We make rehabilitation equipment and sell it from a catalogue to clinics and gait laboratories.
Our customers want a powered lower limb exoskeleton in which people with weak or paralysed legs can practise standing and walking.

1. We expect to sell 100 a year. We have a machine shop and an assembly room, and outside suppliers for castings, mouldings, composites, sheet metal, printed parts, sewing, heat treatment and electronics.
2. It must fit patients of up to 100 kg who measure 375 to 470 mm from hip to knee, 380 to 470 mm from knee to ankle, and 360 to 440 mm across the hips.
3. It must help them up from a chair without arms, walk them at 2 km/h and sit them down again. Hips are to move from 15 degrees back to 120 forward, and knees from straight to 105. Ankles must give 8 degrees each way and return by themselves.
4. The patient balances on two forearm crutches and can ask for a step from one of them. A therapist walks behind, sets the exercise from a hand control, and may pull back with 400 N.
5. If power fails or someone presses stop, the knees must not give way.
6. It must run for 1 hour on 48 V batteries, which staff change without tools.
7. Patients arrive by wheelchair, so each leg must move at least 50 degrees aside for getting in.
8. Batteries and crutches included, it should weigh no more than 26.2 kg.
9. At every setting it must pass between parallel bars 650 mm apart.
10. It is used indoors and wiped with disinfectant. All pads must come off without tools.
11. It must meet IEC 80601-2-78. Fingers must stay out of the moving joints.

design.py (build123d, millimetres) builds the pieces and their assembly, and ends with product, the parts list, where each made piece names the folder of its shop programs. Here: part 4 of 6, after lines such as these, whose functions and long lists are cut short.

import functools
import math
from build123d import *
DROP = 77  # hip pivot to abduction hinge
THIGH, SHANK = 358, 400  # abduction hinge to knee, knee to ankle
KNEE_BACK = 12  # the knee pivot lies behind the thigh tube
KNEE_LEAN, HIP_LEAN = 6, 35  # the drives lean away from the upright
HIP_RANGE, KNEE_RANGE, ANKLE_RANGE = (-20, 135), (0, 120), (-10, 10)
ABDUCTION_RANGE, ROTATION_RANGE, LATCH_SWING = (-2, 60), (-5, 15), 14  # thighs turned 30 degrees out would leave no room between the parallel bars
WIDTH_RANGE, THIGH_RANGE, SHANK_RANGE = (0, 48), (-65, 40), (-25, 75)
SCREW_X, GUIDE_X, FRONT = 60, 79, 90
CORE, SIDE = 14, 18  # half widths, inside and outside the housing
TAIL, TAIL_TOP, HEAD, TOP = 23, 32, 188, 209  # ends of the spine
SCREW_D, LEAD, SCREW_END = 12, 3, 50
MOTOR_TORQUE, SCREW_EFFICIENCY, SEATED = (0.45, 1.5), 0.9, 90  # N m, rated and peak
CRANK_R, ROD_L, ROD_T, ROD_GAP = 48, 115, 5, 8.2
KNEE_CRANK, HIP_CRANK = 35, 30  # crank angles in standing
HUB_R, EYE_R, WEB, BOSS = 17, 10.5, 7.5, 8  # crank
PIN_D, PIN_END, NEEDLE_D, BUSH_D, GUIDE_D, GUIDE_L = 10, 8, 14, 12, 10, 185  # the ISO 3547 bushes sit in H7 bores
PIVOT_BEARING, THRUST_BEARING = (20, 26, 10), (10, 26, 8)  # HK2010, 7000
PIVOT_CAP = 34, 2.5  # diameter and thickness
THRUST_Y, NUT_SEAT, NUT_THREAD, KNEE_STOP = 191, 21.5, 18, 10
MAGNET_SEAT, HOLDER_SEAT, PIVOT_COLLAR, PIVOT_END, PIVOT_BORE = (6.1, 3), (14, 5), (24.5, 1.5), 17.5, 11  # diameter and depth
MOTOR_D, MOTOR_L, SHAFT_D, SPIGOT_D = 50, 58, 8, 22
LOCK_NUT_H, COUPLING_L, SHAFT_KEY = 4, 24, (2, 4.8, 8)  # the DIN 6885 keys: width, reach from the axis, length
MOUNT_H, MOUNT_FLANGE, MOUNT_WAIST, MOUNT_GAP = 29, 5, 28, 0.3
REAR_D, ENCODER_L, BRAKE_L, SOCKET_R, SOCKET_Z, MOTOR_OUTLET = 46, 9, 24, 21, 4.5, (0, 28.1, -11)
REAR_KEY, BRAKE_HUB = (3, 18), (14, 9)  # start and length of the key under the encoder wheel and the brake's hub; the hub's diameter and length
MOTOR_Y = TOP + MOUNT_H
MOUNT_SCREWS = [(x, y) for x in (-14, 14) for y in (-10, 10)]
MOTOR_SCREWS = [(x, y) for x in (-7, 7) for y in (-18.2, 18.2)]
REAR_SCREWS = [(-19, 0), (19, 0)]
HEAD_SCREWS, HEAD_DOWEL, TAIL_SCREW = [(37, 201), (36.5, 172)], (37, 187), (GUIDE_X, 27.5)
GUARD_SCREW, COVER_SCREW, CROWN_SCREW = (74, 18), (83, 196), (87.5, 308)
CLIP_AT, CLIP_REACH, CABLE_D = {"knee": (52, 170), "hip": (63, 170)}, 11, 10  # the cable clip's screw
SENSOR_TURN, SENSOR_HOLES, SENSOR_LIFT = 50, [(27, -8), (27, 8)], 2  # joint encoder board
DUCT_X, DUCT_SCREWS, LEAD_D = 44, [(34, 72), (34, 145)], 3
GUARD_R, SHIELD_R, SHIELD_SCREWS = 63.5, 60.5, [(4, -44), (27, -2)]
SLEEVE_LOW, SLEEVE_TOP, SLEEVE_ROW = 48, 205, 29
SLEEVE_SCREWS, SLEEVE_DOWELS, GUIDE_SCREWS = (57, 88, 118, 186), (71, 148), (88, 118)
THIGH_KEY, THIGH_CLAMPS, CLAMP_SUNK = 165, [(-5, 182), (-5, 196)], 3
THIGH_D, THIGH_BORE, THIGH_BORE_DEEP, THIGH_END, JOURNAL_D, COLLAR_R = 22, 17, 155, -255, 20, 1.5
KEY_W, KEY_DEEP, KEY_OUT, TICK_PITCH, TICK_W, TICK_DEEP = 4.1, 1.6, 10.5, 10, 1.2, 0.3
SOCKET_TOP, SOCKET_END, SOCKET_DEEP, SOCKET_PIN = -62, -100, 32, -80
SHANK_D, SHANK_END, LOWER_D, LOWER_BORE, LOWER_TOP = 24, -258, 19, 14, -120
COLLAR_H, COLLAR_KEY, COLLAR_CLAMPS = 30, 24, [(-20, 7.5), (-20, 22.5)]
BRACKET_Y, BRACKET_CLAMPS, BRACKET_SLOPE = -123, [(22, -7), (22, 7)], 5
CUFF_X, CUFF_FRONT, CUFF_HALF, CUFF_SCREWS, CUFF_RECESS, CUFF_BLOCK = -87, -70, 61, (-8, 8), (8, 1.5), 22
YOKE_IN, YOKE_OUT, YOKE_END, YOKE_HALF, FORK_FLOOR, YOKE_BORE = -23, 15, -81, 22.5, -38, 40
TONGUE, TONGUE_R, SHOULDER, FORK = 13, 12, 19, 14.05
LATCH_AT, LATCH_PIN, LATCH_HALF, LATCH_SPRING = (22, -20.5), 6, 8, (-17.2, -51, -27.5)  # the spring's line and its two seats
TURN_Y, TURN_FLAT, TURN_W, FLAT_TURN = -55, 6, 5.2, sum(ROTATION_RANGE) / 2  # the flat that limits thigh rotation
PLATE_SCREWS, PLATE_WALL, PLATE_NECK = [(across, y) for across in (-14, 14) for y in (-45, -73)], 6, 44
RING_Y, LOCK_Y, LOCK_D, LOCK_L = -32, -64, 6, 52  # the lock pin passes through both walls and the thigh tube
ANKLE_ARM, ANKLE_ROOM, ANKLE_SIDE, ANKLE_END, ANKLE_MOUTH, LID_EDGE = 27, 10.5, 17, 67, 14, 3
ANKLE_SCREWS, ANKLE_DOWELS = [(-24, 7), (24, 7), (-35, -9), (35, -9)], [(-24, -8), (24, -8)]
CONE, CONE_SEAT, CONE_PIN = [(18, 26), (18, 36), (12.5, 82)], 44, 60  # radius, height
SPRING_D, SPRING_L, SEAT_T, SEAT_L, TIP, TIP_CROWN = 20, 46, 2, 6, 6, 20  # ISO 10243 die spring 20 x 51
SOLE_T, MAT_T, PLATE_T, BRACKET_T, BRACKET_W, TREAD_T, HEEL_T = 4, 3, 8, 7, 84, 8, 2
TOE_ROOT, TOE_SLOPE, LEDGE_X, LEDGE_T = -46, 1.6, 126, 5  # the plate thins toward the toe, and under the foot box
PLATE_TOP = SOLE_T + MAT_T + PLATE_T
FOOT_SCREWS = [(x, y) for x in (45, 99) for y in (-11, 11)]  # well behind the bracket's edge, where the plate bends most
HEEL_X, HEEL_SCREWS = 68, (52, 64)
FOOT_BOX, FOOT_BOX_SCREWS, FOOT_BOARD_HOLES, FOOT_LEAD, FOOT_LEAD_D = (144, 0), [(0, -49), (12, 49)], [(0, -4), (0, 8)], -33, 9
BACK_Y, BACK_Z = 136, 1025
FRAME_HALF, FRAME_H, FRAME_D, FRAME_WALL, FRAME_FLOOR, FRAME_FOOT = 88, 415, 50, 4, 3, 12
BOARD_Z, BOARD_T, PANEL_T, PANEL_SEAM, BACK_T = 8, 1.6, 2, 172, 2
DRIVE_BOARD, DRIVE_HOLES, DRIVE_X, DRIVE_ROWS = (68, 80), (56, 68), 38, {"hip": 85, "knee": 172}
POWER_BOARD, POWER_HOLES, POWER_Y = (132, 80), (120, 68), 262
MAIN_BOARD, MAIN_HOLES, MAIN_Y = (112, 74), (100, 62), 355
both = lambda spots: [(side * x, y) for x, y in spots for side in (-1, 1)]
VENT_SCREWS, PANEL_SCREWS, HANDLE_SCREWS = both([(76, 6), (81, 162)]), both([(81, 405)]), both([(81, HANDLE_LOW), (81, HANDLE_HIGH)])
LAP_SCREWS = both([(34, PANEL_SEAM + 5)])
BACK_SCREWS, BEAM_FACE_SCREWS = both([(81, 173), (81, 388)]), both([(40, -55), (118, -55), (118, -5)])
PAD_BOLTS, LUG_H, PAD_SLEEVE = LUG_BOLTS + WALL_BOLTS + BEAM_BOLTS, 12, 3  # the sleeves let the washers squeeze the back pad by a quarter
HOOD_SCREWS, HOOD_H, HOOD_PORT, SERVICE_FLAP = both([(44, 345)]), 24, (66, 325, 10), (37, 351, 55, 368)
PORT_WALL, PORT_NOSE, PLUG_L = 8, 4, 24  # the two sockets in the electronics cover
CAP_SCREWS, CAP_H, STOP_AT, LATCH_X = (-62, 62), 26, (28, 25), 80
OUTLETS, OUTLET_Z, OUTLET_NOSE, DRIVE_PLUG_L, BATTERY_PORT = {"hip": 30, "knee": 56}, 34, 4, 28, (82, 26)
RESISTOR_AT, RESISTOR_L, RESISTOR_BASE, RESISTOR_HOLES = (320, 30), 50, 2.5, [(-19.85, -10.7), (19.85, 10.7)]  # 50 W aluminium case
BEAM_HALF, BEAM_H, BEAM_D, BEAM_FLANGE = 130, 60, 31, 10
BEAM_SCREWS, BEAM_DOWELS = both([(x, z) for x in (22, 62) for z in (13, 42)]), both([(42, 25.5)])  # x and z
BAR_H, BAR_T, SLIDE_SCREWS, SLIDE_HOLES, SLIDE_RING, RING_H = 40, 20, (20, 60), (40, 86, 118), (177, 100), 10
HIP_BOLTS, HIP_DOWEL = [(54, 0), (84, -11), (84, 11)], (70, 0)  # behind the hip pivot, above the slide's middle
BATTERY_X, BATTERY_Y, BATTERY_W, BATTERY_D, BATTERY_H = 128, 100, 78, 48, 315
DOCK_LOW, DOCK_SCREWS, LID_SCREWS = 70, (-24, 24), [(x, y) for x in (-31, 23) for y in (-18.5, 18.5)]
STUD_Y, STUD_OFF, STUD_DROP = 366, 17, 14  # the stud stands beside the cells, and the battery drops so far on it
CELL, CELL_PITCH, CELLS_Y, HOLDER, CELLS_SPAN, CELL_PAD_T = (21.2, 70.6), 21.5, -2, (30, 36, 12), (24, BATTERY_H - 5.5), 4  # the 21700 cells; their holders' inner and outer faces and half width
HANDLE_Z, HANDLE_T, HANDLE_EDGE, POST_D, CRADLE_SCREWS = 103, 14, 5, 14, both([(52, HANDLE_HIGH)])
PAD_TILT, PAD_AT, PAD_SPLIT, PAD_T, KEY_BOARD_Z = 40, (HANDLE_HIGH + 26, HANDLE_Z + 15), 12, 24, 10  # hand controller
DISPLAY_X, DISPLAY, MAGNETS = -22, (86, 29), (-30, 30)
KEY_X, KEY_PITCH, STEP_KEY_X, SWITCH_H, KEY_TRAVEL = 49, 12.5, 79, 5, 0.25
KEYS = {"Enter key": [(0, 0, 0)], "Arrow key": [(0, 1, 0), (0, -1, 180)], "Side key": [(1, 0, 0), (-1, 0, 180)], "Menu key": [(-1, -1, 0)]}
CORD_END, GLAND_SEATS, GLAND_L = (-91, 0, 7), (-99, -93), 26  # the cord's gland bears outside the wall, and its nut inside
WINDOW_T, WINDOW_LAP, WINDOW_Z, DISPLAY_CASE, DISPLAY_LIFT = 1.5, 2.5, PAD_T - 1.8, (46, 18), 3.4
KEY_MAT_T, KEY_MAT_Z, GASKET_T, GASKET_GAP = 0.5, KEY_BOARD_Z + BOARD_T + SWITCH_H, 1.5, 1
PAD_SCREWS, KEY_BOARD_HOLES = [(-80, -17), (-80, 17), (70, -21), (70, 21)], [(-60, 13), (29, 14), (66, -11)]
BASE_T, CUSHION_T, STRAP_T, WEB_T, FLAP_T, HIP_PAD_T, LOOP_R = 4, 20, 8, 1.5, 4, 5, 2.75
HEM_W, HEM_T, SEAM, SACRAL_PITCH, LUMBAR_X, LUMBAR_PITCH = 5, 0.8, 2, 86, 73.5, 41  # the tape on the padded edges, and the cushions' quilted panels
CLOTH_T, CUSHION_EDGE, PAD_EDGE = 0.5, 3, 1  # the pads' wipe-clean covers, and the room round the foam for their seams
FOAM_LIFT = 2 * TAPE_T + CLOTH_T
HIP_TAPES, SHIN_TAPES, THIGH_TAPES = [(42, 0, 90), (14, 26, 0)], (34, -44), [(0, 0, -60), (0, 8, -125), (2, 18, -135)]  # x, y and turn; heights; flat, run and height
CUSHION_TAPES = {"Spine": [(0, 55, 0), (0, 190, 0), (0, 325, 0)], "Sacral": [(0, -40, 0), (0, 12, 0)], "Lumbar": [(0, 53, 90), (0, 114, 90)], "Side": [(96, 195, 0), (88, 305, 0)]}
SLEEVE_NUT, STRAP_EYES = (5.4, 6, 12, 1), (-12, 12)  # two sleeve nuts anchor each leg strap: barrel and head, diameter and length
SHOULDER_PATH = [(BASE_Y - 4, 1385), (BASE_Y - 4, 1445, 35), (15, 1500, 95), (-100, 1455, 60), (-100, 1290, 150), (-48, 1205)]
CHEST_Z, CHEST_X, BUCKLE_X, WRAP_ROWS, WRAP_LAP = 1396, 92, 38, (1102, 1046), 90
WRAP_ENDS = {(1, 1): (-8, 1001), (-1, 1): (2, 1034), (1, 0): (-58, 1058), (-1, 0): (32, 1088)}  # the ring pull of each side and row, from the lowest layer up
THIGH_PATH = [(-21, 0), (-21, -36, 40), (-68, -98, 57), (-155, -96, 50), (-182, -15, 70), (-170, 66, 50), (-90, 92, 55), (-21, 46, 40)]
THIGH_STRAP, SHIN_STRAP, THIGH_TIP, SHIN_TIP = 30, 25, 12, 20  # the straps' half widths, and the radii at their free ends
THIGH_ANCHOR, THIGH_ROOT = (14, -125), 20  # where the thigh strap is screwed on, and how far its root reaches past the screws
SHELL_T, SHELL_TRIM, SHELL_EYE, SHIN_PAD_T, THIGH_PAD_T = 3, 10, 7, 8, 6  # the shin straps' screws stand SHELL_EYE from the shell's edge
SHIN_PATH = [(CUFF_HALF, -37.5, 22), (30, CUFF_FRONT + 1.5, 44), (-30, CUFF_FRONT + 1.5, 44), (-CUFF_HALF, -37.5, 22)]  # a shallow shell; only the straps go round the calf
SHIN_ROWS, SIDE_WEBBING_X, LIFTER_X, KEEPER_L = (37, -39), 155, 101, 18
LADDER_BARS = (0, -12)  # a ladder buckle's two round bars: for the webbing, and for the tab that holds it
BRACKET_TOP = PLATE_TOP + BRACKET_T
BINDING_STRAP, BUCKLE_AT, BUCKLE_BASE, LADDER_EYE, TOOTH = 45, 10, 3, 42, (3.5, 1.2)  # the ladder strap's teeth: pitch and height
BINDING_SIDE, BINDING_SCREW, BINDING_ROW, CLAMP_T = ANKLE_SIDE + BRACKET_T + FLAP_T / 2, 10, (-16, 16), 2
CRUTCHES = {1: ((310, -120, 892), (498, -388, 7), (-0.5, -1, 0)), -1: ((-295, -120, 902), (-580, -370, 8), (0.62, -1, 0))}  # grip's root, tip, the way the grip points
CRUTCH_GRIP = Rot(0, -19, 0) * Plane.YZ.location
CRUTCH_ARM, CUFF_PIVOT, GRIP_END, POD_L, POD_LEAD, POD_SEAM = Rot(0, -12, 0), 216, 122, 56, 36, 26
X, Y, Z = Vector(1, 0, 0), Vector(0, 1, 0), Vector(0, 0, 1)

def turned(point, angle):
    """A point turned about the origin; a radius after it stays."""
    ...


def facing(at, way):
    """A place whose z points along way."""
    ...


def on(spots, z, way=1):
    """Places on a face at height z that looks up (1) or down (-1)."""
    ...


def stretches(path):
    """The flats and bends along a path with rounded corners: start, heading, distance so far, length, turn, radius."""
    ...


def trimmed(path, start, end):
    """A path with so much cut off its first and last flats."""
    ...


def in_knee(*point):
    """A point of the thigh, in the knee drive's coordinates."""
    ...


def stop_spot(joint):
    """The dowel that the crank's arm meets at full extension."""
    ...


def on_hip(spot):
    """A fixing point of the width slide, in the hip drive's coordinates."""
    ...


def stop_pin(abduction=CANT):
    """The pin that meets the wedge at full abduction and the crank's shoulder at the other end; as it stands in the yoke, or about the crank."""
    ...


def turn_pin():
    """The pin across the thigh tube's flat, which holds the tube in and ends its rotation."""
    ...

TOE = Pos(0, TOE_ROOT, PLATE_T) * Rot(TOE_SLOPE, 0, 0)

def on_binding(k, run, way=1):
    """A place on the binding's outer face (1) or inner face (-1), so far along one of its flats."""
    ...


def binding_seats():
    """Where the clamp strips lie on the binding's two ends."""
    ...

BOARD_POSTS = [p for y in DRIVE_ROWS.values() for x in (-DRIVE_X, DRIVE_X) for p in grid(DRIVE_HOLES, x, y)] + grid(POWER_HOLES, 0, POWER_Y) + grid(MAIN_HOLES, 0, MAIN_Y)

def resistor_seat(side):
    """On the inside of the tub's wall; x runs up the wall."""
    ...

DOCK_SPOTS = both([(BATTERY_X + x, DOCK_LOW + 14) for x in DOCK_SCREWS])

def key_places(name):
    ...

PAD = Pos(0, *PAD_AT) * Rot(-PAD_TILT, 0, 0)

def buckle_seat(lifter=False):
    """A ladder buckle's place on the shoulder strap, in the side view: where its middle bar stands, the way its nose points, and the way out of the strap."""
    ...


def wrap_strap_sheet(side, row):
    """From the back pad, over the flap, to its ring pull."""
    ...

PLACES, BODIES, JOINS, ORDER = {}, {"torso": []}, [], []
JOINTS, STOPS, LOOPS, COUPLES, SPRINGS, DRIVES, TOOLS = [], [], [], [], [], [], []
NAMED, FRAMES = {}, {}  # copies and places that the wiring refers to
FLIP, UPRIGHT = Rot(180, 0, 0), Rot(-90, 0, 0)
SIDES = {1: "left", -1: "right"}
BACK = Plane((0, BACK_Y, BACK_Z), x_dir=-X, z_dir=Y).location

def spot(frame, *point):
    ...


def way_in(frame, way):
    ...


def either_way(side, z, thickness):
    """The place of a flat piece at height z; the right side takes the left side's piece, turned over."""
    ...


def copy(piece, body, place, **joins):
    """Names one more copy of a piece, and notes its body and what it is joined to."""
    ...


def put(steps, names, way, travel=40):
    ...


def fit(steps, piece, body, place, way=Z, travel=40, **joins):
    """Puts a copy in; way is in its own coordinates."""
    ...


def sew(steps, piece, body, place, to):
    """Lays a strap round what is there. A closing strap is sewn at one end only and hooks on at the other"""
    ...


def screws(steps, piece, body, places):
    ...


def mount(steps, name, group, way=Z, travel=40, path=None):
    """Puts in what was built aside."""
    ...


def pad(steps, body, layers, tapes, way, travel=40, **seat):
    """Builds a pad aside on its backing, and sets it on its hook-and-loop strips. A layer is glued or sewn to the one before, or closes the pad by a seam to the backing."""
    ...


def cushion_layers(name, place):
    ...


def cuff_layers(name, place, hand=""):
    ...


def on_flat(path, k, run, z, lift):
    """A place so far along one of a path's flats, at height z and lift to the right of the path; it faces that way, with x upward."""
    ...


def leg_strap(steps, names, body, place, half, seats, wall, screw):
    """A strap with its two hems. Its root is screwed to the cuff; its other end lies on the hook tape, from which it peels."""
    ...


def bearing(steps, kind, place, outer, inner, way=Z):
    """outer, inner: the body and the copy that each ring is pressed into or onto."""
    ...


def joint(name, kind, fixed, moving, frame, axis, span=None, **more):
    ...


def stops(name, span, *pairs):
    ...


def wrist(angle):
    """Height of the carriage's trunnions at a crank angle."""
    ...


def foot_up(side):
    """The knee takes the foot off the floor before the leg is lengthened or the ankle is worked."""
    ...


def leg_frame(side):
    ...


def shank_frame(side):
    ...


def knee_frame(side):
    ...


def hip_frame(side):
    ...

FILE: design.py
def cartridge(name, frame, out, fixed, height, knee):
    """Spine, guide, ball screw and motor, as they are run on the bench."""
    steps, nut, rotor, slider = [], f"{name} nut", f"{name} screw", []
    up, on_screw = way_in(frame, Y), lambda y, x=SCREW_X: frame * Pos(x, y) * UPRIGHT
    spine = fit(steps, "Drive spine", fixed, frame)
    bed = fit(steps, "Knee stop", fixed, on_screw(TAIL_TOP, GUIDE_X), glue=spine) if knee else spine
    fit(steps, "Lower buffer", fixed, on_screw(TAIL_TOP + KNEE_STOP * knee, GUIDE_X), glue=bed)
    fit(steps, "Upper buffer", fixed, on_screw(HEAD - 3), -Z, glue=spine)
    carriage = fit(slider, "Nut carriage", nut, frame * Pos(SCREW_X, height))
    fit(slider, "Guide bush", nut, on_screw(height - 6, GUIDE_X), press=carriage)
    screw, ball_nut = copy("Ball screw", rotor, on_screw(0)), copy("Ball nut", nut, on_screw(height + NUT_SEAT))
    put(slider, [screw, ball_nut], up, 125)
    mount(steps, f"{name} carriage", slider, path=[up * -40, way_in(frame, Z) * 40])
    fit(steps, "Guide rod", fixed, on_screw(TOP - GUIDE_L, GUIDE_X), -Z, GUIDE_L + 5, press=spine)
    for k in range(2):
        bearing(steps, "Thrust", on_screw(THRUST_Y + k * THRUST_BEARING[2]), (fixed, spine), (rotor, screw))
    fit(steps, "Lock nut", rotor, on_screw(THRUST_Y + 2 * THRUST_BEARING[2]))
    fit(steps, "Coupling", rotor, on_screw(THRUST_Y + 2 * THRUST_BEARING[2] + LOCK_NUT_H + 0.5), clamp=screw)
    fit(steps, "Motor mount", fixed, on_screw(TOP))
    screws(steps, "Cap screw M3x12", fixed, [on_screw(TOP + MOUNT_FLANGE) * Pos(*p) for p in MOUNT_SCREWS])
    face = FRAMES[f"{name} motor"] = on_screw(MOTOR_Y) * Rot(0, 0, 90 + 90 * out)
    motor = [copy("Motor stator", fixed, face), copy("Motor rotor", rotor, on_screw(MOTOR_Y))]
    put(steps, motor, up)
    screws(steps, "Cap screw M4x12", fixed, [face * Pos(*p, -MOUNT_FLANGE) * FLIP for p in MOTOR_SCREWS])
    rear, keyed = face * Pos(0, 0, MOTOR_L), MOTOR_Y + MOTOR_L + REAR_KEY[0]
    NAMED[f"{name} motor"], NAMED[f"{name} encoder"] = motor[0], copy("Motor encoder", fixed, rear)
    put(steps, [NAMED[f"{name} encoder"], copy("Motor encoder wheel", rotor, on_screw(keyed), glue=motor[1])], up)
    NAMED[f"{name} brake"] = copy("Brake magnet", fixed, rear * Pos(0, 0, ENCODER_L))
    put(steps, [NAMED[f"{name} brake"], copy("Brake disc", rotor, on_screw(keyed + ENCODER_L), glue=motor[1])], up)
    screws(steps, "Cap screw M3x35", fixed, [rear * Pos(*p, ENCODER_L + BRAKE_L - 4) for p in REAR_SCREWS])
    return steps, spine, motor, [screw, ball_nut]


def crank_group(kind, frame, out, body):
    steps, eye = [], frame * Pos(*turned((CRANK_R, 0), KNEE_CRANK - KNEE_LEAN if kind == "knee" else HIP_CRANK - HIP_LEAN))
    crank = fit(steps, f"{kind.title()} crank", body, frame)
    end = frame * facing((0, 0, out * PIVOT_END), Z * out)
    pin = fit(steps, "Pivot pin", body, frame, press=crank)
    holder = fit(steps, "Magnet holder", body, end, glue=pin)
    fit(steps, "Encoder magnet", body, end * Pos(0, 0, -MAGNET_SEAT[1]), glue=holder)
    fit(steps, "Needle bearing", body, eye * Pos(0, 0, -WEB), press=crank)
    return steps, crank


def drive(kind, side, fixed, moving, crank_steps, sleeve=None):
    """A whole hip or knee joint."""
    name, knee = f"{SIDES[side]} {kind}", kind == "knee"
    frame = FRAMES[name] = knee_frame(side) * Rot(0, 0, -KNEE_LEAN) if knee else hip_frame(side) * Rot(0, 0, -HIP_LEAN)
    out, angle, span = (-side, KNEE_CRANK, KNEE_RANGE) if knee else (side, HIP_CRANK, HIP_RANGE)
    steps, rods, across = [], f"{name} rods", way_in(frame, Z)
    face = lambda spots, z=SIDE, way=out: [frame * place for place in on(spots, way * z, way)]
    built, spine, motor, screw_pair = cartridge(name, frame, out, fixed, wrist(angle), knee)
    mount(steps, f"{name} cartridge", built)

    x, y = turned((CRANK_R, 0), angle)
    eye = frame * Pos(x, y) * Rot(0, 0, math.degrees(math.atan2(wrist(angle) - y, SCREW_X - x)))
    for way in (-1, 1):
        group, place = [], eye * Pos(0, 0, way * (ROD_GAP + ROD_T / 2) - ROD_T / 2)
        rod = fit(group, "Connecting rod", rods, place, press=[] if way < 0 else crank_pin)
        fit(group, "Rod bush", rods, place * Pos(ROD_L, 0), press=rod)
        if way < 0:
            crank_pin = fit(group, "Crank pin", rods, eye, press=rod)
        mount(steps, f"{name} rod {way + 2}", group, across * way)
        if way < 0:
            mount(steps, f"{name} crank", crank_steps, across)

    fit(steps, "Dowel 6x36", fixed, frame * Pos(*HEAD_DOWEL, -SIDE), press=spine)
    for way in (-out, out):
        group = []
        half = NAMED[f"{name} housing"] = fit(group, f"{kind.title()} housing {'A' if way > 0 else 'B'}", fixed, frame)
        fit(group, "Pivot bearing", fixed, face([(0, 0)], BOSS + 0.05, way)[0], -Z, press=half)
        fit(steps, "Pivot thrust washer", moving, face([(0, 0)], WEB, way)[0])
        mount(steps, f"{name} half {way + 2}", group, across * way)
        if way != out:
            fit(steps, "Extension stop pin", fixed, frame * Pos(*stop_spot(kind), -SIDE), press=half)
            if sleeve:
                mount(steps, f"{name} sleeve", sleeve, across * out)
        row = [in_knee(SLEEVE_ROW, y) for y in SLEEVE_SCREWS if knee and (way != out or y not in GUIDE_SCREWS)]
        screws(steps, "Countersunk screw M4x12", fixed, face(HEAD_SCREWS + row, way=way))
        screws(steps, "Countersunk screw M3x8", fixed, face([TAIL_SCREW], way=way))
    if knee:
        fit(steps, "Knee guard", fixed, frame, X, 100)
        for way in (1, -1):
            screws(steps, "Tapping screw 2.9x13", fixed, face([GUARD_SCREW], way=way))

    turn_over = Rot(90 - 90 * out, 0, 0)
    sensor = FRAMES[f"{name} sensor"] = frame * Pos(0, 0, out * (SIDE + SENSOR_LIFT)) * Rot(0, 0, SENSOR_TURN) * turn_over
    put(steps, [copy("Board spacer", fixed, sensor * Pos(*p, -SENSOR_LIFT)) for p in SENSOR_HOLES], across * out)
    NAMED[f"{name} sensor"] = fit(steps, "Encoder board", fixed, sensor)
    screws(steps, "Button screw M3x8", fixed, [sensor * Pos(*p, BOARD_T) for p in SENSOR_HOLES])
    clip = FRAMES[f"{name} clip"] = frame * Pos(*CLIP_AT[kind], out * SIDE) * Rot(0, 0, 0 if knee else 90) * turn_over
    NAMED[f"{name} clip"] = fit(steps, "Cable clip", fixed, clip)
    screws(steps, "Button screw M3x6", fixed, [clip * Pos(0, 0, 2)])
    fit(steps, f"Motor cover inner {'B' if out > 0 else 'A'}", fixed, frame, -Z * out)
    screws(steps, "Button screw M3x6", fixed, face([COVER_SCREW], SIDE + 2.5, -out))
    cap = FRAMES[f"{name} cap"] = frame * Pos(0, 0, -out * SIDE) * Rot(0, 0, SENSOR_TURN) * turn_over * FLIP
    fit(steps, "Pivot cap", fixed, cap)
    screws(steps, "Countersunk screw M3x6", fixed, [cap * Pos(*p, PIVOT_CAP[1]) for p in SENSOR_HOLES])

    joint(name, "hinge", fixed, moving, frame, -Z, span)
    joint(f"{name} nut", "slide", fixed, f"{name} nut", frame * Pos(GUIDE_X, wrist(angle)), Y, [round(wrist(angle - end) - wrist(angle), 2) for end in span[::-1]])
    joint(rods, "hinge", f"{name} nut", rods, frame * Pos(SCREW_X, wrist(angle)), Z)
    joint(f"{name} screw", "hinge", fixed, f"{name} screw", frame * Pos(SCREW_X, THRUST_Y + THRUST_BEARING[2]), Y)
    LOOPS.append({"between": [rods, moving], "at": eye.position, "axis": across})
    COUPLES.append({"follows": f"{name} screw", "drive": f"{name} nut", "ratio": -360 / LEAD, "between": screw_pair, "unit": True})
    lever = (wrist(angle - SEATED + 1) - wrist(angle - SEATED - 1)) / math.radians(2)  # as in rising from a chair; it is 48 at most and 21 at full hip extension
    rated, peak = (round(torque * math.tau / LEAD * SCREW_EFFICIENCY * lever) for torque in MOTOR_TORQUE)
    DRIVES.append({"joint": name, "by": motor, "rated": rated, "peak": peak, "speed": 240, "brake": True})
    return steps


def close_drive(kind, side, fixed):
    """The outer covers, which go on after the wires."""
    frame, out = FRAMES[f"{SIDES[side]} {kind}"], -side if kind == "knee" else side
    face, hand = lambda spots, z, way=out: [frame * place for place in on(spots, way * z, way)], "A" if out > 0 else "B"
    NAMED[f"{SIDES[side]} {kind} duct"] = fit(ORDER, f"Encoder cover {hand}", fixed, frame * Pos(0, 0, out * SIDE), Z * out)
    screws(ORDER, "Button screw M3x6", fixed, face(DUCT_SCREWS, SIDE + 2.5))
    fit(ORDER, f"{kind.title()} motor cover {hand}", fixed, frame, Z * out)
    screws(ORDER, "Button screw M3x6", fixed, face([COVER_SCREW], SIDE + 2.5))
    screws(ORDER, "Tapping screw 2.9x9.5", fixed, face([CROWN_SCREW], 3))

def foot(side):
    """Sole, sensors, bracket, binding and board."""
    steps, body = [], f"{SIDES[side]} foot"
    floor = Pos(0, KNEE_BACK, 0)
    layer = lambda z, thickness: floor * either_way(side, z, thickness)
    over = lambda spots, z: [floor * Pos(side * x, y, z) for x, y in spots]
    plate = fit(steps, f"Foot plate {SIDES[side]}", body, floor * Pos(0, 0, SOLE_T + MAT_T))
    NAMED[f"{body} sensor"] = fit(steps, "Foot force sensor", body, layer(SOLE_T, MAT_T), -Z * side, glue=plate)
    mat = fit(steps, "Sensor mat", body, layer(SOLE_T, MAT_T), -Z * side, glue=plate)
    TOOLS.append({"on": fit(steps, "Sole", body, layer(0, SOLE_T), -Z * side, glue=mat), "at": (side * HEEL_X, KNEE_BACK, 0), "payload_kg": 6})
    fit(steps, "Toe tread", body, floor * Pos(0, 0, SOLE_T + MAT_T) * TOE * either_way(side, 0, TREAD_T), Z * side, glue=plate)
    heel = fit(steps, "Heel stop", body, over([(HEEL_X, 0)], PLATE_TOP)[0] * Plane.YZ.location, Y)
    screws(steps, "Button screw M4x8", body, over([(HEEL_X, y) for y in HEEL_SCREWS], PLATE_TOP + HEEL_T))
    fit(steps, "Heel tread", body, over([(HEEL_X, 0)], PLATE_TOP + HEEL_T)[0], glue=heel)
    upright = floor * Rot(0, 0, 90 - 90 * side) * Rot(90, 0, 0)
    fit(steps, "Foot bracket", body, upright, Y)
    screws(steps, "Countersunk screw M5x14", body, over(FOOT_SCREWS, BRACKET_TOP))
    flaps = [copy(f"{piece} binding {SIDES[side]}", body, floor * Rot(90, 0, 0)) for piece in ("Inner", "Foot")]
    put(steps, flaps, -Y, 80)
    for seat in binding_seats():
        fit(steps, "Binding clamp", body, upright * seat, travel=20)
        screws(steps, "Button screw M4x12", body, [upright * seat * Pos(0, y, CLAMP_T) for y in BINDING_ROW])
    across = Pos(0, -BINDING_STRAP, 0) * upright
    put(steps, [copy("Ratchet buckle", body, across * on_binding(4, BUCKLE_AT)), copy("Ladder strap", body, across)], way_in(upright, Y.rotate(Axis.Z, 20)))
    for k, run, screw in ((4, BUCKLE_AT, "Button screw M4x8"), (0, LADDER_EYE, "Button screw M4x10")):
        fit(steps, "Binding washer", body, across * on_binding(k, run, -1), travel=10)
        screws(steps, screw, body, [across * on_binding(k, run, -1) * Pos(0, 0, 1.2)])
    fit(steps, "Thin nut M4", body, across * on_binding(0, LADDER_EYE) * Pos(0, 0, 2), travel=10)
    box = over([FOOT_BOX], SOLE_T + MAT_T + LEDGE_T)[0]
    fit(steps, "Lead bush", body, box * Pos(0, FOOT_LEAD, -LEDGE_T), glue=plate)
    put(steps, [copy("Board spacer", body, box * Pos(*p)) for p in FOOT_BOARD_HOLES], Z)
    NAMED[f"{body} board"], FRAMES[body], NAMED[body] = fit(steps, "Foot board", body, box * Pos(0, 0, SENSOR_LIFT)), box, plate
    screws(steps, "Button screw M3x8", body, [box * Pos(*p, SENSOR_LIFT + BOARD_T) for p in FOOT_BOARD_HOLES])
    return steps


def ankle(side):
    """Lower shank tube, sprung ankle and foot."""
    steps, word = [], SIDES[side]
    lower, body, name = f"{word} lower shank", f"{word} foot", f"{word} ankle"
    frame = knee_frame(side) * Pos(0, -SHANK)
    outward = frame * Rot(0, 90 + 90 * side, 0)
    lever = NAMED[name] = fit(steps, "Ankle lever", lower, frame)
    tube = fit(steps, "Lower shank tube", lower, shank_frame(side), glue=lever)
    fit(steps, "Dowel 5x30", lower, frame * Pos(0, CONE_PIN, -15), press=lever)
    fit(steps, "Ankle pin", lower, frame, press=lever)
    ends = []
    for way, piece in ((-1, "Ankle housing"), (1, "Ankle lid")):
        group = []
        wall = fit(group, piece, body, outward)
        fit(group, "Ankle bush", body, outward * facing((0, 0, way * ANKLE_ROOM), Z * way), -Z, press=wall)
        mount(steps, f"{word} {piece.lower()}", group, way_in(outward, Z * way))
        for end, dowel in zip((-1, 1), ANKLE_DOWELS) if way < 0 else ():
            fit(steps, "Dowel 6x36", body, outward * Pos(*dowel, -ANKLE_SIDE - 6), press=wall)
            along = lambda x: frame * facing((end * x, -ANKLE_ARM, 0), X * end)
            pack, far = [], TIP + SPRING_L + 2 * SEAT_T
            spring = fit(pack, "Ankle spring", body, along(TIP + SEAT_T))
            ends.append([fit(pack, "Spring seat", lower, along(TIP), -Z), fit(pack, "Ankle stop", body, along(far) * FLIP, -Z, 45)])
            mount(steps, f"{name} spring {end + 2}", pack, way_in(outward, Z))
            adjuster = []
            fit(adjuster, "Thumb screw M8x20" if end > 0 else "Cap screw M8x20", body, along(far + 20))
            fit(adjuster, "Thin nut M8", body, along(ANKLE_END), -Z)
            mount(steps, f"{name} adjuster {end + 2}", adjuster, way_in(frame, X * end))
            SPRINGS.append({"copy": spring, "from": [lower, along(TIP + SEAT_T).position], "to": [body, along(far - SEAT_T).position]})
    joint(name, "hinge", lower, body, frame, Z, ANKLE_RANGE, after=foot_up(side))
    stops(name, ANKLE_RANGE, *ends[::-1])
    mount(steps, body, foot(side), way_in(outward, -Z), 60)
    screws(steps, "Button screw M5x40", body, [outward * Pos(*p, ANKLE_SIDE - 1) for p in ANKLE_SCREWS])
    return steps, tube


def shin_cuff(side):
    steps, body = [], f"{SIDES[side]} shank"
    frame, cuff = shank_frame(side) * Pos(0, 0, BRACKET_Y) * Rot(0, 90 - 90 * side, 0), shank_frame(side) * Pos(side * CUFF_X, 0, BRACKET_Y)
    bracket = fit(steps, "Shin bracket", body, frame, clamp=NAMED[body])
    screws(steps, "Cap screw M5x16", body, [frame * facing((7, *p), X) for p in BRACKET_CLAMPS])
    shell = NAMED[f"{body} cuff"] = fit(steps, "Shin shell", body, cuff, Y)
    screws(steps, "Button screw M4x12", body, [cuff * facing((x, CUFF_FRONT + SHELL_T, 0), Y) for x in CUFF_SCREWS])
    path = trimmed(SHIN_PATH, SHELL_TRIM, SHELL_TRIM)
    for z in SHIN_ROWS:
        row, kind = cuff * Pos(0, 0, z) * Rot(0, 90 - 90 * side, 0), "Long shin" if side > 0 and z > 0 else "Shin"
        fit(steps, "Shin tape", body, row, -Y, glue=shell)
        seats = [row * on_flat(path, 0, SHELL_EYE, eye, SHELL_T / 2) for eye in STRAP_EYES]
        leg_strap(steps, (f"{kind} strap", f"{kind} hem"), body, row, SHIN_STRAP, seats, SHELL_T, "Button screw M4x8")
    tapes = [cuff * on_flat(path, 2, stretches(path)[2][3] / 2, z, SHELL_T / 2) for z in SHIN_TAPES]
    pad(steps, body, cuff_layers("Shin pad", cuff), tapes, way_in(cuff, Y), 30, glue=shell)
    return steps


def leg(side):
    """From the abduction yoke to the sole."""
    word, frame, knee = SIDES[side], leg_frame(side), knee_frame(side)
    yoke_body, tube_body, thigh, shank = (f"{word} {part}" for part in ("yoke", "thigh tube", "thigh", "shank"))
    up, sleeve_steps, yoke_steps = way_in(frame, Z), [], []

    sleeve = fit(sleeve_steps, f"Thigh sleeve {word}", thigh, knee)
    tube = fit(sleeve_steps, f"Thigh tube {word}", tube_body, frame, travel=110)
    key = screws(sleeve_steps, "Key screw M6x12", thigh, [knee * facing((KNEE_BACK + THIGH_D / 2 + KEY_OUT, THIGH_KEY, 0), X)])[0]
    screws(sleeve_steps, "Cap screw M6x20", thigh, [knee * place for place in on(THIGH_CLAMPS, -side * (CORE - CLAMP_SUNK), -side)])
    for y in SLEEVE_DOWELS:
        fit(sleeve_steps, "Dowel 6x36", thigh, knee * Pos(SLEEVE_ROW, y, -SIDE), press=sleeve)
    joint(f"{word} thigh length", "slide", tube_body, thigh, knee * Pos(KNEE_BACK, THIGH_KEY), -Y, THIGH_RANGE, holds_by=[sleeve, tube], after=foot_up(side))
    stops(f"{word} thigh length", THIGH_RANGE, [key, tube])

    crank_steps, crank = crank_group("knee", knee, -side, shank)
    NAMED[f"{word} knee crank"] = crank
    fit(crank_steps, "Knee shield", shank, knee, X, 80)
    screws(crank_steps, "Button screw M3x8", shank, [knee * place for place in on(SHIELD_SCREWS, -10.2, -1)])
    steps = drive("knee", side, thigh, shank, crank_steps, sleeve_steps)

    outer = NAMED[shank] = fit(steps, "Shank tube", shank, shank_frame(side), -Z, glue=crank)
    fit(steps, "Dowel 5x30", shank, knee * Pos(0, SOCKET_PIN, -15), press=crank)
    mount(steps, f"{word} shin cuff", shin_cuff(side), -up, 160)
    collar = knee * Pos(0, SHANK_END)
    fit(steps, "Shank clamp", shank, collar, -Y, clamp=outer)
    ankle_steps, lower = ankle(side)
    mount(steps, f"{word} lower leg", ankle_steps, -up, 150)
    key = screws(steps, "Key screw M6x12", shank, [collar * facing((LOWER_D / 2 + KEY_OUT, COLLAR_KEY, 0), X)])[0]
    screws(steps, "Cap screw M5x16", shank, [collar * Pos(*p, 7) for p in COLLAR_CLAMPS])
    joint(f"{word} shank length", "slide", shank, f"{word} lower shank", collar * Pos(0, COLLAR_H), -Y, SHANK_RANGE, holds_by=[outer, lower], after=foot_up(side))
    stops(f"{word} shank length", SHANK_RANGE, [key, lower])

    fork = frame * Plane((0, 0, 0), x_dir=X * side, z_dir=-Y * side).location
    yoke = NAMED[yoke_body] = fit(yoke_steps, "Thigh yoke", yoke_body, fork)
    fit(yoke_steps, "Upper thigh bush", yoke_body, frame * Pos(0, 0, YOKE_END + YOKE_BORE - 10), -Z, 55, press=yoke)
    fit(yoke_steps, "Lower thigh bush", yoke_body, frame * Pos(0, 0, YOKE_END), -Z, press=yoke)
    seat = fork * facing((*LATCH_SPRING[:2], 0), Y)
    spring = fit(yoke_steps, "Latch spring", yoke_body, seat, travel=70)
    NAMED[f"{word} latch"] = fit(yoke_steps, "Abduction latch", f"{word} latch", fork, Y, 90)
    fit(yoke_steps, "Latch pin", yoke_body, fork * Pos(*LATCH_AT, -YOKE_HALF), travel=50, press=yoke)
    NAMED[f"{word} stop pin"] = fit(yoke_steps, "Yoke pin", yoke_body, fork * Pos(*stop_pin(), -YOKE_HALF), travel=50, press=yoke)
    SPRINGS.append({"copy": spring, "from": [yoke_body, seat.position], "to": [f"{word} latch", spot(fork, *LATCH_SPRING[::2], 0)]})
    joint(f"{word} latch", "hinge", yoke_body, f"{word} latch", fork * Pos(*LATCH_AT), Z, (0, LATCH_SWING))
    mount(steps, yoke_body, yoke_steps, up, 55)
    cross = fit(steps, "Yoke pin", yoke_body, fork * Pos(*turn_pin(), -YOKE_HALF), -Z * side, 50, press=yoke)
    knob, free = frame * facing((0, YOKE_HALF, LOCK_Y), Y), LOCK_L + 2
    lock = fit(steps, "Rotation lock pin", f"{word} rotation lock", knob, travel=free)
    joint(f"{word} rotation lock", "slide", yoke_body, f"{word} rotation lock", frame * facing((0, 0, LOCK_Y), Y), Z, (0, free), comes_out=True)
    stops(f"{word} rotation lock", (0,), [lock, yoke])
    FRAMES[yoke_body] = frame * Pos(0, -YOKE_HALF, RING_Y) * Rot(90, 0, 0)
    NAMED[f"{yoke_body} ring"] = fit(yoke_steps, "Cable ring", yoke_body, FRAMES[yoke_body])
    joint(f"{word} thigh rotation", "hinge", yoke_body, tube_body, frame * Pos(0, 0, TURN_Y), Z * side, ROTATION_RANGE, holds_by=[lock, tube], after={f"{word} rotation lock": free})
    stops(f"{word} thigh rotation", ROTATION_RANGE, [cross, tube])
    return steps


def thigh_cuff(steps, side):
    word, frame, body = SIDES[side], leg_frame(side), f"{SIDES[side]} yoke"
    group, path = [], [(side * x, *rest) for x, *rest in THIGH_PATH]
    inner = lambda k, run, z: frame * on_flat(path, k, run, z, side * (FLAP_T / 2 + PLATE_WALL)) * Rot(90 - 90 * side, 0, 0)
    bracket = fit(group, f"Thigh bracket {word}", body, frame)
    fit(group, f"Thigh tape {word}", body, frame, -Y, glue=bracket)
    seats = [inner(0, -THIGH_ANCHOR[0], THIGH_ANCHOR[1] + z) for z in STRAP_EYES]
    leg_strap(group, (f"Thigh strap {word}", f"Thigh hem {word}"), body, frame, THIGH_STRAP, seats, PLATE_WALL, "Button screw M4x10")
    mount(steps, f"{word} thigh cuff", group, way_in(frame, -X * side), 30)
    screws(steps, "Button screw M5x16", body, [frame * facing((side * (YOKE_IN - PLATE_WALL), *p), -X * side) for p in PLATE_SCREWS])
    pad(steps, body, cuff_layers("Thigh pad", frame, f" {word}"), [inner(*tape) for tape in THIGH_TAPES], way_in(frame, Vector(-side, 1, 0).normalized()), 30, glue=bracket)


def hang_leg(side):
    """Width slide, hip drive and the leg below it."""
    word, hip = SIDES[side], hip_frame(side)
    body, link, level = f"{word} hip housing", f"{word} hip link", BACK_Z - BEAM_H / 2
    crank_steps, crank = crank_group("hip", hip, side, link)
    hinge = hip * facing((0, -DROP, 0), -X)
    for way in (1, -1):
        fit(crank_steps, "Abduction bush", link, hinge * facing((0, 0, -way * TONGUE), Z * way), -Z, 15, press=crank)
    steps = drive("hip", side, body, link, crank_steps)
    frame = FRAMES[f"{word} hip"]
    slide = fit(steps, "Width slide", body, Pos(0, 0, level) * Rot(0, 90 - 90 * side, 0), -X)
    fit(steps, "Dowel 6x36", body, frame * facing((*on_hip(HIP_DOWEL), -30 * side), Z * side), travel=55, press=slide)
    screws(steps, "Cap screw M8x40", body, [frame * place for place in on(map(on_hip, HIP_BOLTS), side * (SIDE - 8.5), side)])
    FRAMES[f"{word} slide"] = Pos(side * SLIDE_RING[0], SLIDE_RING[1], level + BAR_H / 2)
    NAMED[f"{word} slide ring"] = fit(steps, "Cable ring", body, FRAMES[f"{word} slide"])
    inner, cap = f"Hip housing {'B' if side > 0 else 'A'}", FRAMES[f"{word} hip cap"]
    layers = cushion_layers("Hip pad", cap) + [("Hip pad hem", cap * Pos(0, 0, FOAM_LIFT + HIP_PAD_T + CLOTH_T), "sew")]
    pad(steps, body, layers, [cap * Pos(x, side * y) * Rot(0, 0, turn) for x, y, turn in HIP_TAPES], way_in(cap, Z), glue=f"{inner}-{len(PLACES[inner])}")
    mount(ORDER, f"{word} hip drive", steps, X * side, 135)
    seats = [BACK * Pos(-side * x, -BEAM_H / 2, BEAM_D) for x in SLIDE_SCREWS]
    put(ORDER, [copy("Washer M8", body, seat) for seat in seats], Y)
    clamps = screws(ORDER, "Clamp lever M8x25", body, [seat * Pos(0, 0, 1.6) for seat in seats])
    joint(f"{word} hip width", "slide", "torso", body, BACK * Pos(-side * SLIDE_SCREWS[1], -BEAM_H / 2, BAR_T / 2), -X * side, WIDTH_RANGE, holds_by=[slide, "Pelvis beam-1"])
    stops(f"{word} hip width", WIDTH_RANGE, *([screw, "Pelvis beam-1"] for screw in clamps))

    steps = leg(side)
    NAMED[f"{word} guide"] = fit(steps, f"Cable guide {'B' if side > 0 else 'A'}", f"{word} thigh", knee_frame(side), -Z * side)
    screws(steps, "Cap screw M4x16", f"{word} thigh", [knee_frame(side) * place for place in on([(SLEEVE_ROW, y) for y in GUIDE_SCREWS], -side * (SIDE + 4), -side)])
    thigh_cuff(steps, side)
    mount(ORDER, f"{word} leg", steps, -Z)
    hinge_pin = fit(ORDER, "Abduction pin", f"{word} yoke", hinge * Pos(0, 0, YOKE_HALF) * FLIP, -Z, 50, press=NAMED[f"{word} yoke"])
    NAMED[f"{word} leg"] = fit(ORDER, "Shaft circlip", f"{word} yoke", hinge * Pos(0, 0, -YOKE_HALF - 0.05) * FLIP, travel=10, snap=hinge_pin)
    latch = NAMED[f"{word} latch"]
    joint(f"{word} abduction", "hinge", link, f"{word} yoke", hinge, Z * side, ABDUCTION_RANGE, holds_by=[latch, crank],
          after={f"{word} latch": LATCH_SWING, f"{word} hip width": WIDTH_RANGE[1]})
    stops(f"{word} abduction", ABDUCTION_RANGE, [NAMED[f"{word} stop pin"], crank])
    stops(f"{word} latch", (0, LATCH_SWING), [latch, crank], [latch, NAMED[f"{word} yoke"]])


def close_leg(side):
    """The cables' plugs, whose own latches hold them, and the covers that go on over the wires."""
    word = SIDES[side]
    for kind in OUTLETS:
        NAMED[f"{word} {kind} plug"] = fit(ORDER, f"{kind.title()} plug", "torso", FRAMES[f"{word} {kind} outlet"] * Pos(0, 0, OUTLET_NOSE), travel=14, press=NAMED[f"{word} {kind} outlet"])
    close_drive("hip", side, f"{word} hip housing")
    close_drive("knee", side, f"{word} thigh")
    NAMED[f"{word} foot box"] = fit(ORDER, f"Foot box {word}", f"{word} foot", FRAMES[f"{word} foot"], travel=17)
    screws(ORDER, "Button screw M3x6", f"{word} foot", [FRAMES[f"{word} foot"] * Pos(side * x, y, 2.5) for x, y in FOOT_BOX_SCREWS])


def with_nuts(piece, place, d, seats, way):
    """The steps that clinch a sheet's nuts in, on the bench."""
    group = []
    sheet = fit(group, piece, "torso", place)
    put(group, [copy(f"Clinch nut M{d}", "torso", seat, press=sheet) for seat in seats], -way)
    return group


def torso():
    """Frame, beam, boards, sockets, braking resistors and docks."""
    behind = lambda spots, z, way=1: [BACK * place for place in on(spots, z, way)]
    fit(ORDER, "Torso frame", "torso", BACK)
    group = []
    beam = fit(group, "Pelvis beam", "torso", BACK)
    put(group, [copy("Dowel 6x20", "torso", BACK * facing((x, -12, z), Y), press=beam) for x, z in BEAM_DOWELS], Z)
    mount(ORDER, "pelvis beam", group, -Z)
    screws(ORDER, "Cap screw M6x20", "torso", [BACK * facing((x, FRAME_FOOT, z), Y) for x, z in BEAM_SCREWS])
    fit(ORDER, "Back plate", "torso", BACK * Pos(0, 0, -BACK_T), -Z)
    screws(ORDER, "Button screw M4x10", "torso", behind(BACK_SCREWS + BEAM_FACE_SCREWS, -BACK_T, -1))
    for side, word in SIDES.items():
        wall = lambda y, z: BACK * Plane((-side * FRAME_HALF, y, z), x_dir=Y, z_dir=-X * side).location
        for kind, y in DRIVE_ROWS.items():
            NAMED[f"{word} {kind} servo"] = fit(ORDER, "Servo board", "torso", BACK * Pos(-side * DRIVE_X, y, BOARD_Z), travel=50)
            outlet = FRAMES[f"{word} {kind} outlet"] = wall(OUTLETS[kind], OUTLET_Z)
            NAMED[f"{word} {kind} outlet"] = fit(ORDER, f"{kind.title()} socket", "torso", outlet, -Z, 12)
            fit(ORDER, "Panel nut", "torso", outlet, travel=12)
        fit(ORDER, "Grommet", "torso", wall(*BATTERY_PORT), travel=15)
        fit(ORDER, "Battery stud", "torso", wall(STUD_Y, BATTERY_PORT[1] + side * STUD_OFF))
        group = []
        dock = fit(group, "Battery dock", "torso", battery_frame(side))
        NAMED[f"{word} socket"] = fit(group, "Battery socket", "torso", battery_frame(side), glue=dock)
        mount(ORDER, f"{word} dock", group, Y, 60)
    screws(ORDER, "Tapping screw 2.9x13", "torso", behind(DOCK_SPOTS, -BACK_T, -1))
    fit(ORDER, "Power board", "torso", BACK * Pos(0, POWER_Y, BOARD_Z), travel=50)
    fit(ORDER, "Main board", "torso", BACK * Pos(0, MAIN_Y, BOARD_Z), travel=50)
    screws(ORDER, "Button screw M3x8", "torso", behind(BOARD_POSTS, BOARD_Z + BOARD_T))
    for side, word in SIDES.items():
        seat = BACK * resistor_seat(-side)
        NAMED[f"{word} resistor"] = fit(ORDER, "Braking resistor", "torso", seat, travel=15)
        screws(ORDER, "Countersunk screw M3x10", "torso", [seat * place for place in on(RESISTOR_HOLES, -FRAME_WALL, -1)])
        nuts = [copy("Slot nut", "torso", seat * Pos(*p, RESISTOR_BASE)) for p in RESISTOR_HOLES]
        put(ORDER, nuts, way_in(seat, Z), 15)
    NAMED["boards"] = nuts[-1]


def battery_frame(side):
    return Pos(side * BATTERY_X, BACK_Y + BATTERY_PORT[1], BACK_Z + BATTERY_Y) * Rot(0, 0, 90 - 90 * side)


def port(side):
    """The socket of the hand controller (left) or of the crutch lead (right)."""
    return BACK * facing((-side * HOOD_PORT[0], HOOD_PORT[1], FRAME_D + PANEL_T + HOOD_PORT[2]), -X * side)


def controller():
    steps, frame = [], BACK * PAD
    shell = fit(steps, "Controller back", "torso", frame)
    magnets = [fit(steps, "Holding magnet", "torso", frame * Pos(x, 0), -Z, glue=shell) for x in MAGNETS]
    entry = lambda x: frame * Plane((x, *CORD_END[1:]), x_dir=Y, z_dir=-X).location
    gland = fit(steps, "Cord gland", "torso", entry(GLAND_SEATS[0]))
    fit(steps, "Gland nut", "torso", entry(GLAND_SEATS[1] + 2), -Z, 5)
    put(steps, [copy("Coiled cord", "torso", BACK, clamp=gland), copy("Cord plug", "torso", port(1) * Pos(0, 0, PORT_NOSE))], X)
    pcb = fit(steps, "Key board", "torso", frame * Pos(0, 0, KEY_BOARD_Z))
    screws(steps, "Tapping screw 2.9x9.5", "torso", [frame * Pos(*p, KEY_BOARD_Z + BOARD_T) for p in KEY_BOARD_HOLES])
    top, keys = frame * Pos(0, 0, KEY_BOARD_Z + BOARD_T), [(name, f"{name.lower()} {k + 1}", place) for name in (*KEYS, "Step key") for k, place in enumerate(key_places(name))]
    for _, body, place in keys:
        put(steps, [copy("Key switch", "torso", top * place, solder=pcb), copy("Key plunger", body, top * place * Pos(0, 0, SWITCH_H - 3))], way_in(frame, Z))
        joint(body, "slide", "torso", body, top * place * Pos(0, 0, 3), -Z, (0, KEY_TRAVEL), holds_by="hand")  # the switch springs back
    fit(steps, "Controller frame", "torso", top)
    fit(steps, "Display", "torso", top * Pos(DISPLAY_X, 0), solder=pcb)
    fit(steps, "Key mat", "torso", frame * Pos(0, 0, KEY_MAT_Z))
    for name, body, place in keys:
        fit(steps, name, body, frame * place * Pos(0, 0, PAD_T))
    fit(steps, "Controller gasket", "torso", frame * Pos(0, 0, PAD_SPLIT), glue=shell)
    front = fit(steps, "Controller front", "torso", frame)
    fit(steps, "Display window", "torso", frame * Pos(0, 0, WINDOW_Z), glue=front)
    screws(steps, "Tapping screw 2.9x9.5", "torso", [frame * place for place in on(PAD_SCREWS, PAD_SPLIT - 2.5, -1)])
    return steps, magnets


def close_torso():
    """Panels, covers, handle, controller and batteries."""
    lid, behind = BACK * Pos(0, 0, FRAME_D), lambda spots, z: [BACK * Pos(*p, z) for p in spots]
    top, group = BACK * Pos(0, FRAME_H), []
    cap = fit(group, "Top cap", "torso", top)
    for piece, (x, z) in zip(("Power button", "Stop button"), both([STOP_AT])):
        fit(group, piece, "torso", top * facing((x, CAP_H, z), Y))
        fit(group, "Panel nut", "torso", top * facing((x, CAP_H - 3, z), -Y))
    mount(ORDER, "top cap", group, Z)
    screws(ORDER, "Button screw M4x12", "torso", [top * facing((x, 6, STOP_AT[1]), Y) for x in CAP_SCREWS])
    group = with_nuts("Rear panel", lid, 3, [place * FLIP for place in behind(HOOD_SCREWS, FRAME_D)], Y)
    mount(group, "lap strip", with_nuts("Lap strip", lid * Pos(0, 0, -PANEL_T), 3, [place * FLIP for place in behind(LAP_SCREWS, FRAME_D - PANEL_T)], Y), -Y)
    screws(group, "Button screw M3x6", "torso", behind(LAP_SCREWS, FRAME_D + PANEL_T))
    mount(ORDER, "rear panel", group, Y)
    fit(ORDER, "Vent panel", "torso", lid)
    screws(ORDER, "Button screw M4x10", "torso", behind(VENT_SCREWS + PANEL_SCREWS, FRAME_D + PANEL_T))
    group = []
    fit(group, "Electronics cover", "torso", lid * Pos(0, 0, PANEL_T))
    for side, word in SIDES.items():
        NAMED[f"{word} port"] = fit(group, "Controller socket" if side > 0 else "Crutch socket", "torso", port(side))
        fit(group, "Socket nut", "torso", port(side) * Pos(0, 0, -PORT_WALL - 2), -Z, 8)
    mount(ORDER, "electronics cover", group, Y)
    screws(ORDER, "Button screw M3x20", "torso", behind(HOOD_SCREWS, FRAME_D + PANEL_T + 16))
    put(ORDER, [copy("Handle post", "torso", place) for place in behind(HANDLE_SCREWS, FRAME_D + PANEL_T)], Y)
    fit(ORDER, "Handle frame", "torso", BACK * Pos(0, 0, HANDLE_Z))
    screws(ORDER, "Cap screw M6x70", "torso", behind(HANDLE_SCREWS, HANDLE_Z + HANDLE_T - 8))
    cradle = fit(ORDER, "Controller cradle", "torso", BACK)
    screws(ORDER, "Button screw M4x12", "torso", behind(CRADLE_SCREWS, HANDLE_Z + HANDLE_T + 4))
    steps, magnets = controller()
    for x, magnet in zip(MAGNETS, magnets):
        fit(ORDER, "Holding magnet", "torso", BACK * PAD * Pos(x, 0, -3), glue=cradle, magnet=magnet)
    mount(ORDER, "controller", steps, path=[X * 45, way_in(BACK * PAD, Z) * 12, Y * 120])
    for side, word in SIDES.items():
        steps, frame = [], battery_frame(side)
        fit(steps, "Battery case", "torso", frame)
        pack = []
        cells = fit(pack, "Cell block", "torso", frame)
        fit(pack, "Protection board", "torso", frame, Y, solder=cells)
        fit(pack, "Cell pad", "torso", frame * Pos(0, 0, CELLS_SPAN[1]), glue=cells)
        mount(steps, f"{word} pack", pack, -Z, BATTERY_H)
        fit(steps, "Battery lid", "torso", frame, -Z)
        screws(steps, "Tapping screw 2.9x9.5", "torso", [frame * place for place in on(LID_SCREWS, 0, -1)])
        mount(ORDER, f"{word} battery", steps, path=[Z * STUD_DROP, X * side * 5, Z * 320])
        latch = Pos(side * LATCH_X, BACK_Y + STOP_AT[1], BACK_Z + FRAME_H) * Rot(0, 0, 90 - 90 * side)
        fit(ORDER, "Battery latch", "torso", latch)
        screws(ORDER, "Thumb screw M4x10", "torso", [latch * Pos(0, 0, 3)])


def harness():
    """The sewn pads and straps."""
    steps, face = [], BACK * Pos(0, 0, -BACK_T - BASE_T)
    base = fit(steps, "Back pad", "torso", face)
    flap = fit(steps, "Lower back flap", "torso", face * Pos(0, 0, -FLAP_T), -Z, sew=base)
    fit(steps, "Back flap hem", "torso", face * Pos(0, 0, -FLAP_T - HEM_T), -Z, sew=flap)
    chest = lambda x, lift: Pos(x, SHOULDER_PATH[3][0] - STRAP_T / 2 - 3 - lift, CHEST_Z) * Plane.XZ.location
    sliders = {}
    for side, word in SIDES.items():
        strap = sew(steps, f"Shoulder strap {word}", "torso", Plane.YZ.location, base)
        foam = copy(f"Shoulder pad {word}", "torso", Plane.YZ.location, glue=strap)
        cover = copy(f"Shoulder pad cover {word}", "torso", Plane.YZ.location, glue=foam)
        steps += [{"put": [layer], "in_place": "wound"} for layer in (foam, cover)]
        sew(steps, f"Shoulder edging {word}", "torso", Plane.YZ.location, strap)
        sew(steps, "Back pad edging", "torso", face * either_way(side, 0, BASE_T), base)
        piping = sew(steps, f"Strap piping {word}", "torso", Plane.YZ.location, strap)
        start, heading = stretches(SHOULDER_PATH)[4][:2]
        keeper = Plane(start, x_dir=heading, z_dir=heading.cross(Z)).location * Pos(KEEPER_L / 2 + 1, 0, STRAP_T / 2)
        fit(steps, "Strap keeper", "torso", Pos(side * LIFTER_X, 0, 0) * Plane.YZ.location * keeper, sew=strap)
        for piece, x, (at, ahead, out) in (("Side webbing", SIDE_WEBBING_X, buckle_seat()), ("Lifter strap", LIFTER_X, buckle_seat(True))):
            view = Pos(side * x, 0, 0) * Plane.YZ.location
            seat = view * Plane(at, x_dir=ahead, z_dir=out).location
            sew(steps, "Ring loop", "torso", seat * Pos(LADDER_BARS[1], 0, LOOP_R + WEB_T / 2) * Rot(90, 0, 0), [strap, fit(steps, "Ladder buckle", "torso", seat)])
            sew(steps, piece, "torso", view, base)
        sliders[side] = fit(steps, "Strap slider", "torso", chest(side * CHEST_X, 0) * Rot(0, 0, 90 - 90 * side), sew=piping)  # it clips on and slides
    long, short = (fit(steps, piece, "torso", chest(0, 3), sew=sliders[side]) for piece, side in (("Chest strap long", -1), ("Chest strap short", 1)))
    fit(steps, "Chest strap tail", "torso", chest(0, 3 - WEB_T), -Z, sew=long)
    put(steps, [copy("Buckle socket", "torso", chest(BUCKLE_X, 3 + WEB_T), sew=long), copy("Buckle plug", "torso", chest(BUCKLE_X, 3 + WEB_T), sew=short)], -Y)
    straps = {}
    for (side, row), (x, z) in WRAP_ENDS.items():
        straps[side, row] = sew(steps, f"{('Upper', 'Lower')[row]} wrap strap {SIDES[side]}", "torso", Pos(), base)
    for side, word in SIDES.items():
        flap = sew(steps, f"Wrap flap {word}", "torso", Pos(), [straps[side, 0], straps[side, 1]])
        for edge in ("Upper", "Lower"):
            sew(steps, f"{edge} flap hem {word}", "torso", Pos(), flap)
    for (side, row), (x, z) in WRAP_ENDS.items():
        bar = Plane((x + 3 * side, wrap_strap_sheet(side, row)[0][-1][1] - WEB_T - LOOP_R, z), x_dir=-X * side, z_dir=-Y).location
        ring_pull = fit(steps, "Ring pull", "torso", bar * Rot(0, -5, 0))
        sew(steps, "Ring loop", "torso", bar * Rot(90, 0, 0), [straps[side, row], ring_pull])
    mount(ORDER, "harness", steps, path=[-Y * 4, Z * 130, -Y * 120])
    seats = [face * place for place in on(PAD_BOLTS, BASE_T - PAD_SLEEVE, -1)]
    for piece, z in (("Pad sleeve", -PAD_SLEEVE), ("Pad washer", 0)):
        put(ORDER, [copy(piece, "torso", seat * Pos(0, 0, z)) for seat in seats], -Y)
    screws(ORDER, "Button screw M5x16", "torso", [seat * Pos(0, 0, 1.2) for seat in seats])
    front = face * Rot(0, 180, 0)
    tapes = lambda kind, place, side=1: [place * Pos(side * x, y) * Rot(0, 0, turn) for x, y, turn in CUSHION_TAPES[kind]]
    for kind, shifts in (("Spine", [0]), ("Sacral", [-SACRAL_PITCH, 0, SACRAL_PITCH]), ("Lumbar", [side * (LUMBAR_X + k * LUMBAR_PITCH) for side in SIDES for k in range(2)])):
        for x in shifts:
            pad(ORDER, "torso", cushion_layers(f"{kind} cushion", front * Pos(x, 0)), tapes(kind, front * Pos(x, 0)), -Y, glue=base)
    for side, word in SIDES.items():
        layers = [("Side cushion backing", front * either_way(side, FOAM_LIFT - CLOTH_T, CLOTH_T)), ("Side cushion", front * either_way(side, FOAM_LIFT, CUSHION_T), "glue"),
                  (f"Side cushion cover {word}", front * Pos(0, 0, FOAM_LIFT), "close")]
        pad(ORDER, "torso", layers, tapes("Side", front, side), -Y, glue=base)


def crutch(side):
    root, tip, way = map(Vector, CRUTCHES[side])
    up = (root - tip).normalized()
    frame, steps = Plane(root, x_dir=way - up * way.dot(up), z_dir=up).location, []
    end, grip = frame * Pos(0, 0, -(root.Z - 18 * math.hypot(up.X, up.Y)) / up.Z), frame * CRUTCH_GRIP
    parts = [copy(f"Crutch {part}", "torso", place) for part, place in (("frame", frame), ("leg", end), ("tip", end), ("grip", grip), ("cuff", frame * CRUTCH_ARM * Pos(69.53, 0, CUFF_PIVOT)))]
    put(steps, parts, Z)
    if side < 0:
        pod = FRAMES["pod"] = grip * Pos(0, 0, GRIP_END)
        parts = parts + [fit(steps, "Crutch pod", "torso", pod, glue=parts[0]), fit(steps, "Step button", "torso", pod * Pos(0, 0, POD_L), glue="Crutch pod-1")]
    mount(ORDER, f"{SIDES[side]} crutch", steps, X * side, 200)
    if side < 0:
        fit(ORDER, "Lead plug", "torso", port(side) * Pos(0, 0, PORT_NOSE), press=NAMED["right port"])  # its own latch holds it
    FRAMES[f"{SIDES[side]} crutch"] = frame
    return parts


def copies(piece, shape):
    return [place * shape for place in PLACES[piece]]

# ======== Wiring
# +48V  two 13-cell packs, each fused and led through a diode to the power board; up to 8.3 A in walking, 30 A at the peak. Its switches feed the four
#       servo boards (Feed) while the stop button's first contact (Stop lead) is closed and the watchdog is served.
#       Each time they close, the rail's 952 uF are first charged through 10 ohm, 5.5 A at most, and the main switches follow 0.1 s later with 8 A.
#       Above 58 V a chopper burns off what the motors feed back, up to 450 W, in two resistors on the tub's walls (Resistor lead).
# ENABLE  the watchdog's signal through the stop button's second contact, to every servo board (Bus). Without it the bridges open and the brakes
#       fall in, even while the sinking patient drives the motors and holds the rail up.
# +12V, +5V, +3V3  made on each servo board for its gate drivers, sensors and controller, 0.3 A.
# +24V  made on each servo board for its motor's brake, 0.3 A, steady from empty packs to the chopper's 58 V. A Zener clamp lets the coil's current die quickly.
# +5V   1 A from the power board, while the power button (Power lead) is in, for the main board (Logic link) and, through a limiter, the hand controller
#       (Controller port, coiled cord, Controller tail). The step button has a socket with fewer poles and another key (Crutch port and lead).
# Each servo board drives one motor (4.8 A, 16 A peak) and its brake, and reads the motor's and the joint's encoder (Phase lead and Signal lead
# to the socket; then Hip cable or Leg cable, each a screened motor cable and a screened signal cable in one braid, their screens on the plug's shell).
# The insoles reach the knee servos through the foot and knee encoder boards (Insole lead, Foot cable). All controllers talk on CAN (Bus).

HEAVY, PHASE, FINE = "AWG16 silicone", "AWG18 silicone", "AWG26 flex"
COLOURS = {"+48V": "red", "+5V": "red", "+3V3": "orange", "GND": "black", "MU": "black", "MV": "black", "MW": "black", "BAT1": "red", "BAT2": "red", "PAD5V": "red"}
SIGNAL_COLOURS = ["white", "blue", "yellow", "green", "violet", "grey", "pink", "brown", "white", "blue", "orange", "grey"]


def wires(nets, first, second, size=FINE, amps=0.1, shift=0):
    """Pin to pin; shift is the number of pins that are passed over at the first end."""
    return [[net, f"{first}.{k + 1 + shift}", f"{second}.{k + 1}", f"{size} {COLOURS.get(net) or SIGNAL_COLOURS[k]}", amps] for k, net in enumerate(nets.split())]


def header(board_copy, number, **more):
    return {"board": board_copy, "ref": f"J{number}", **more}
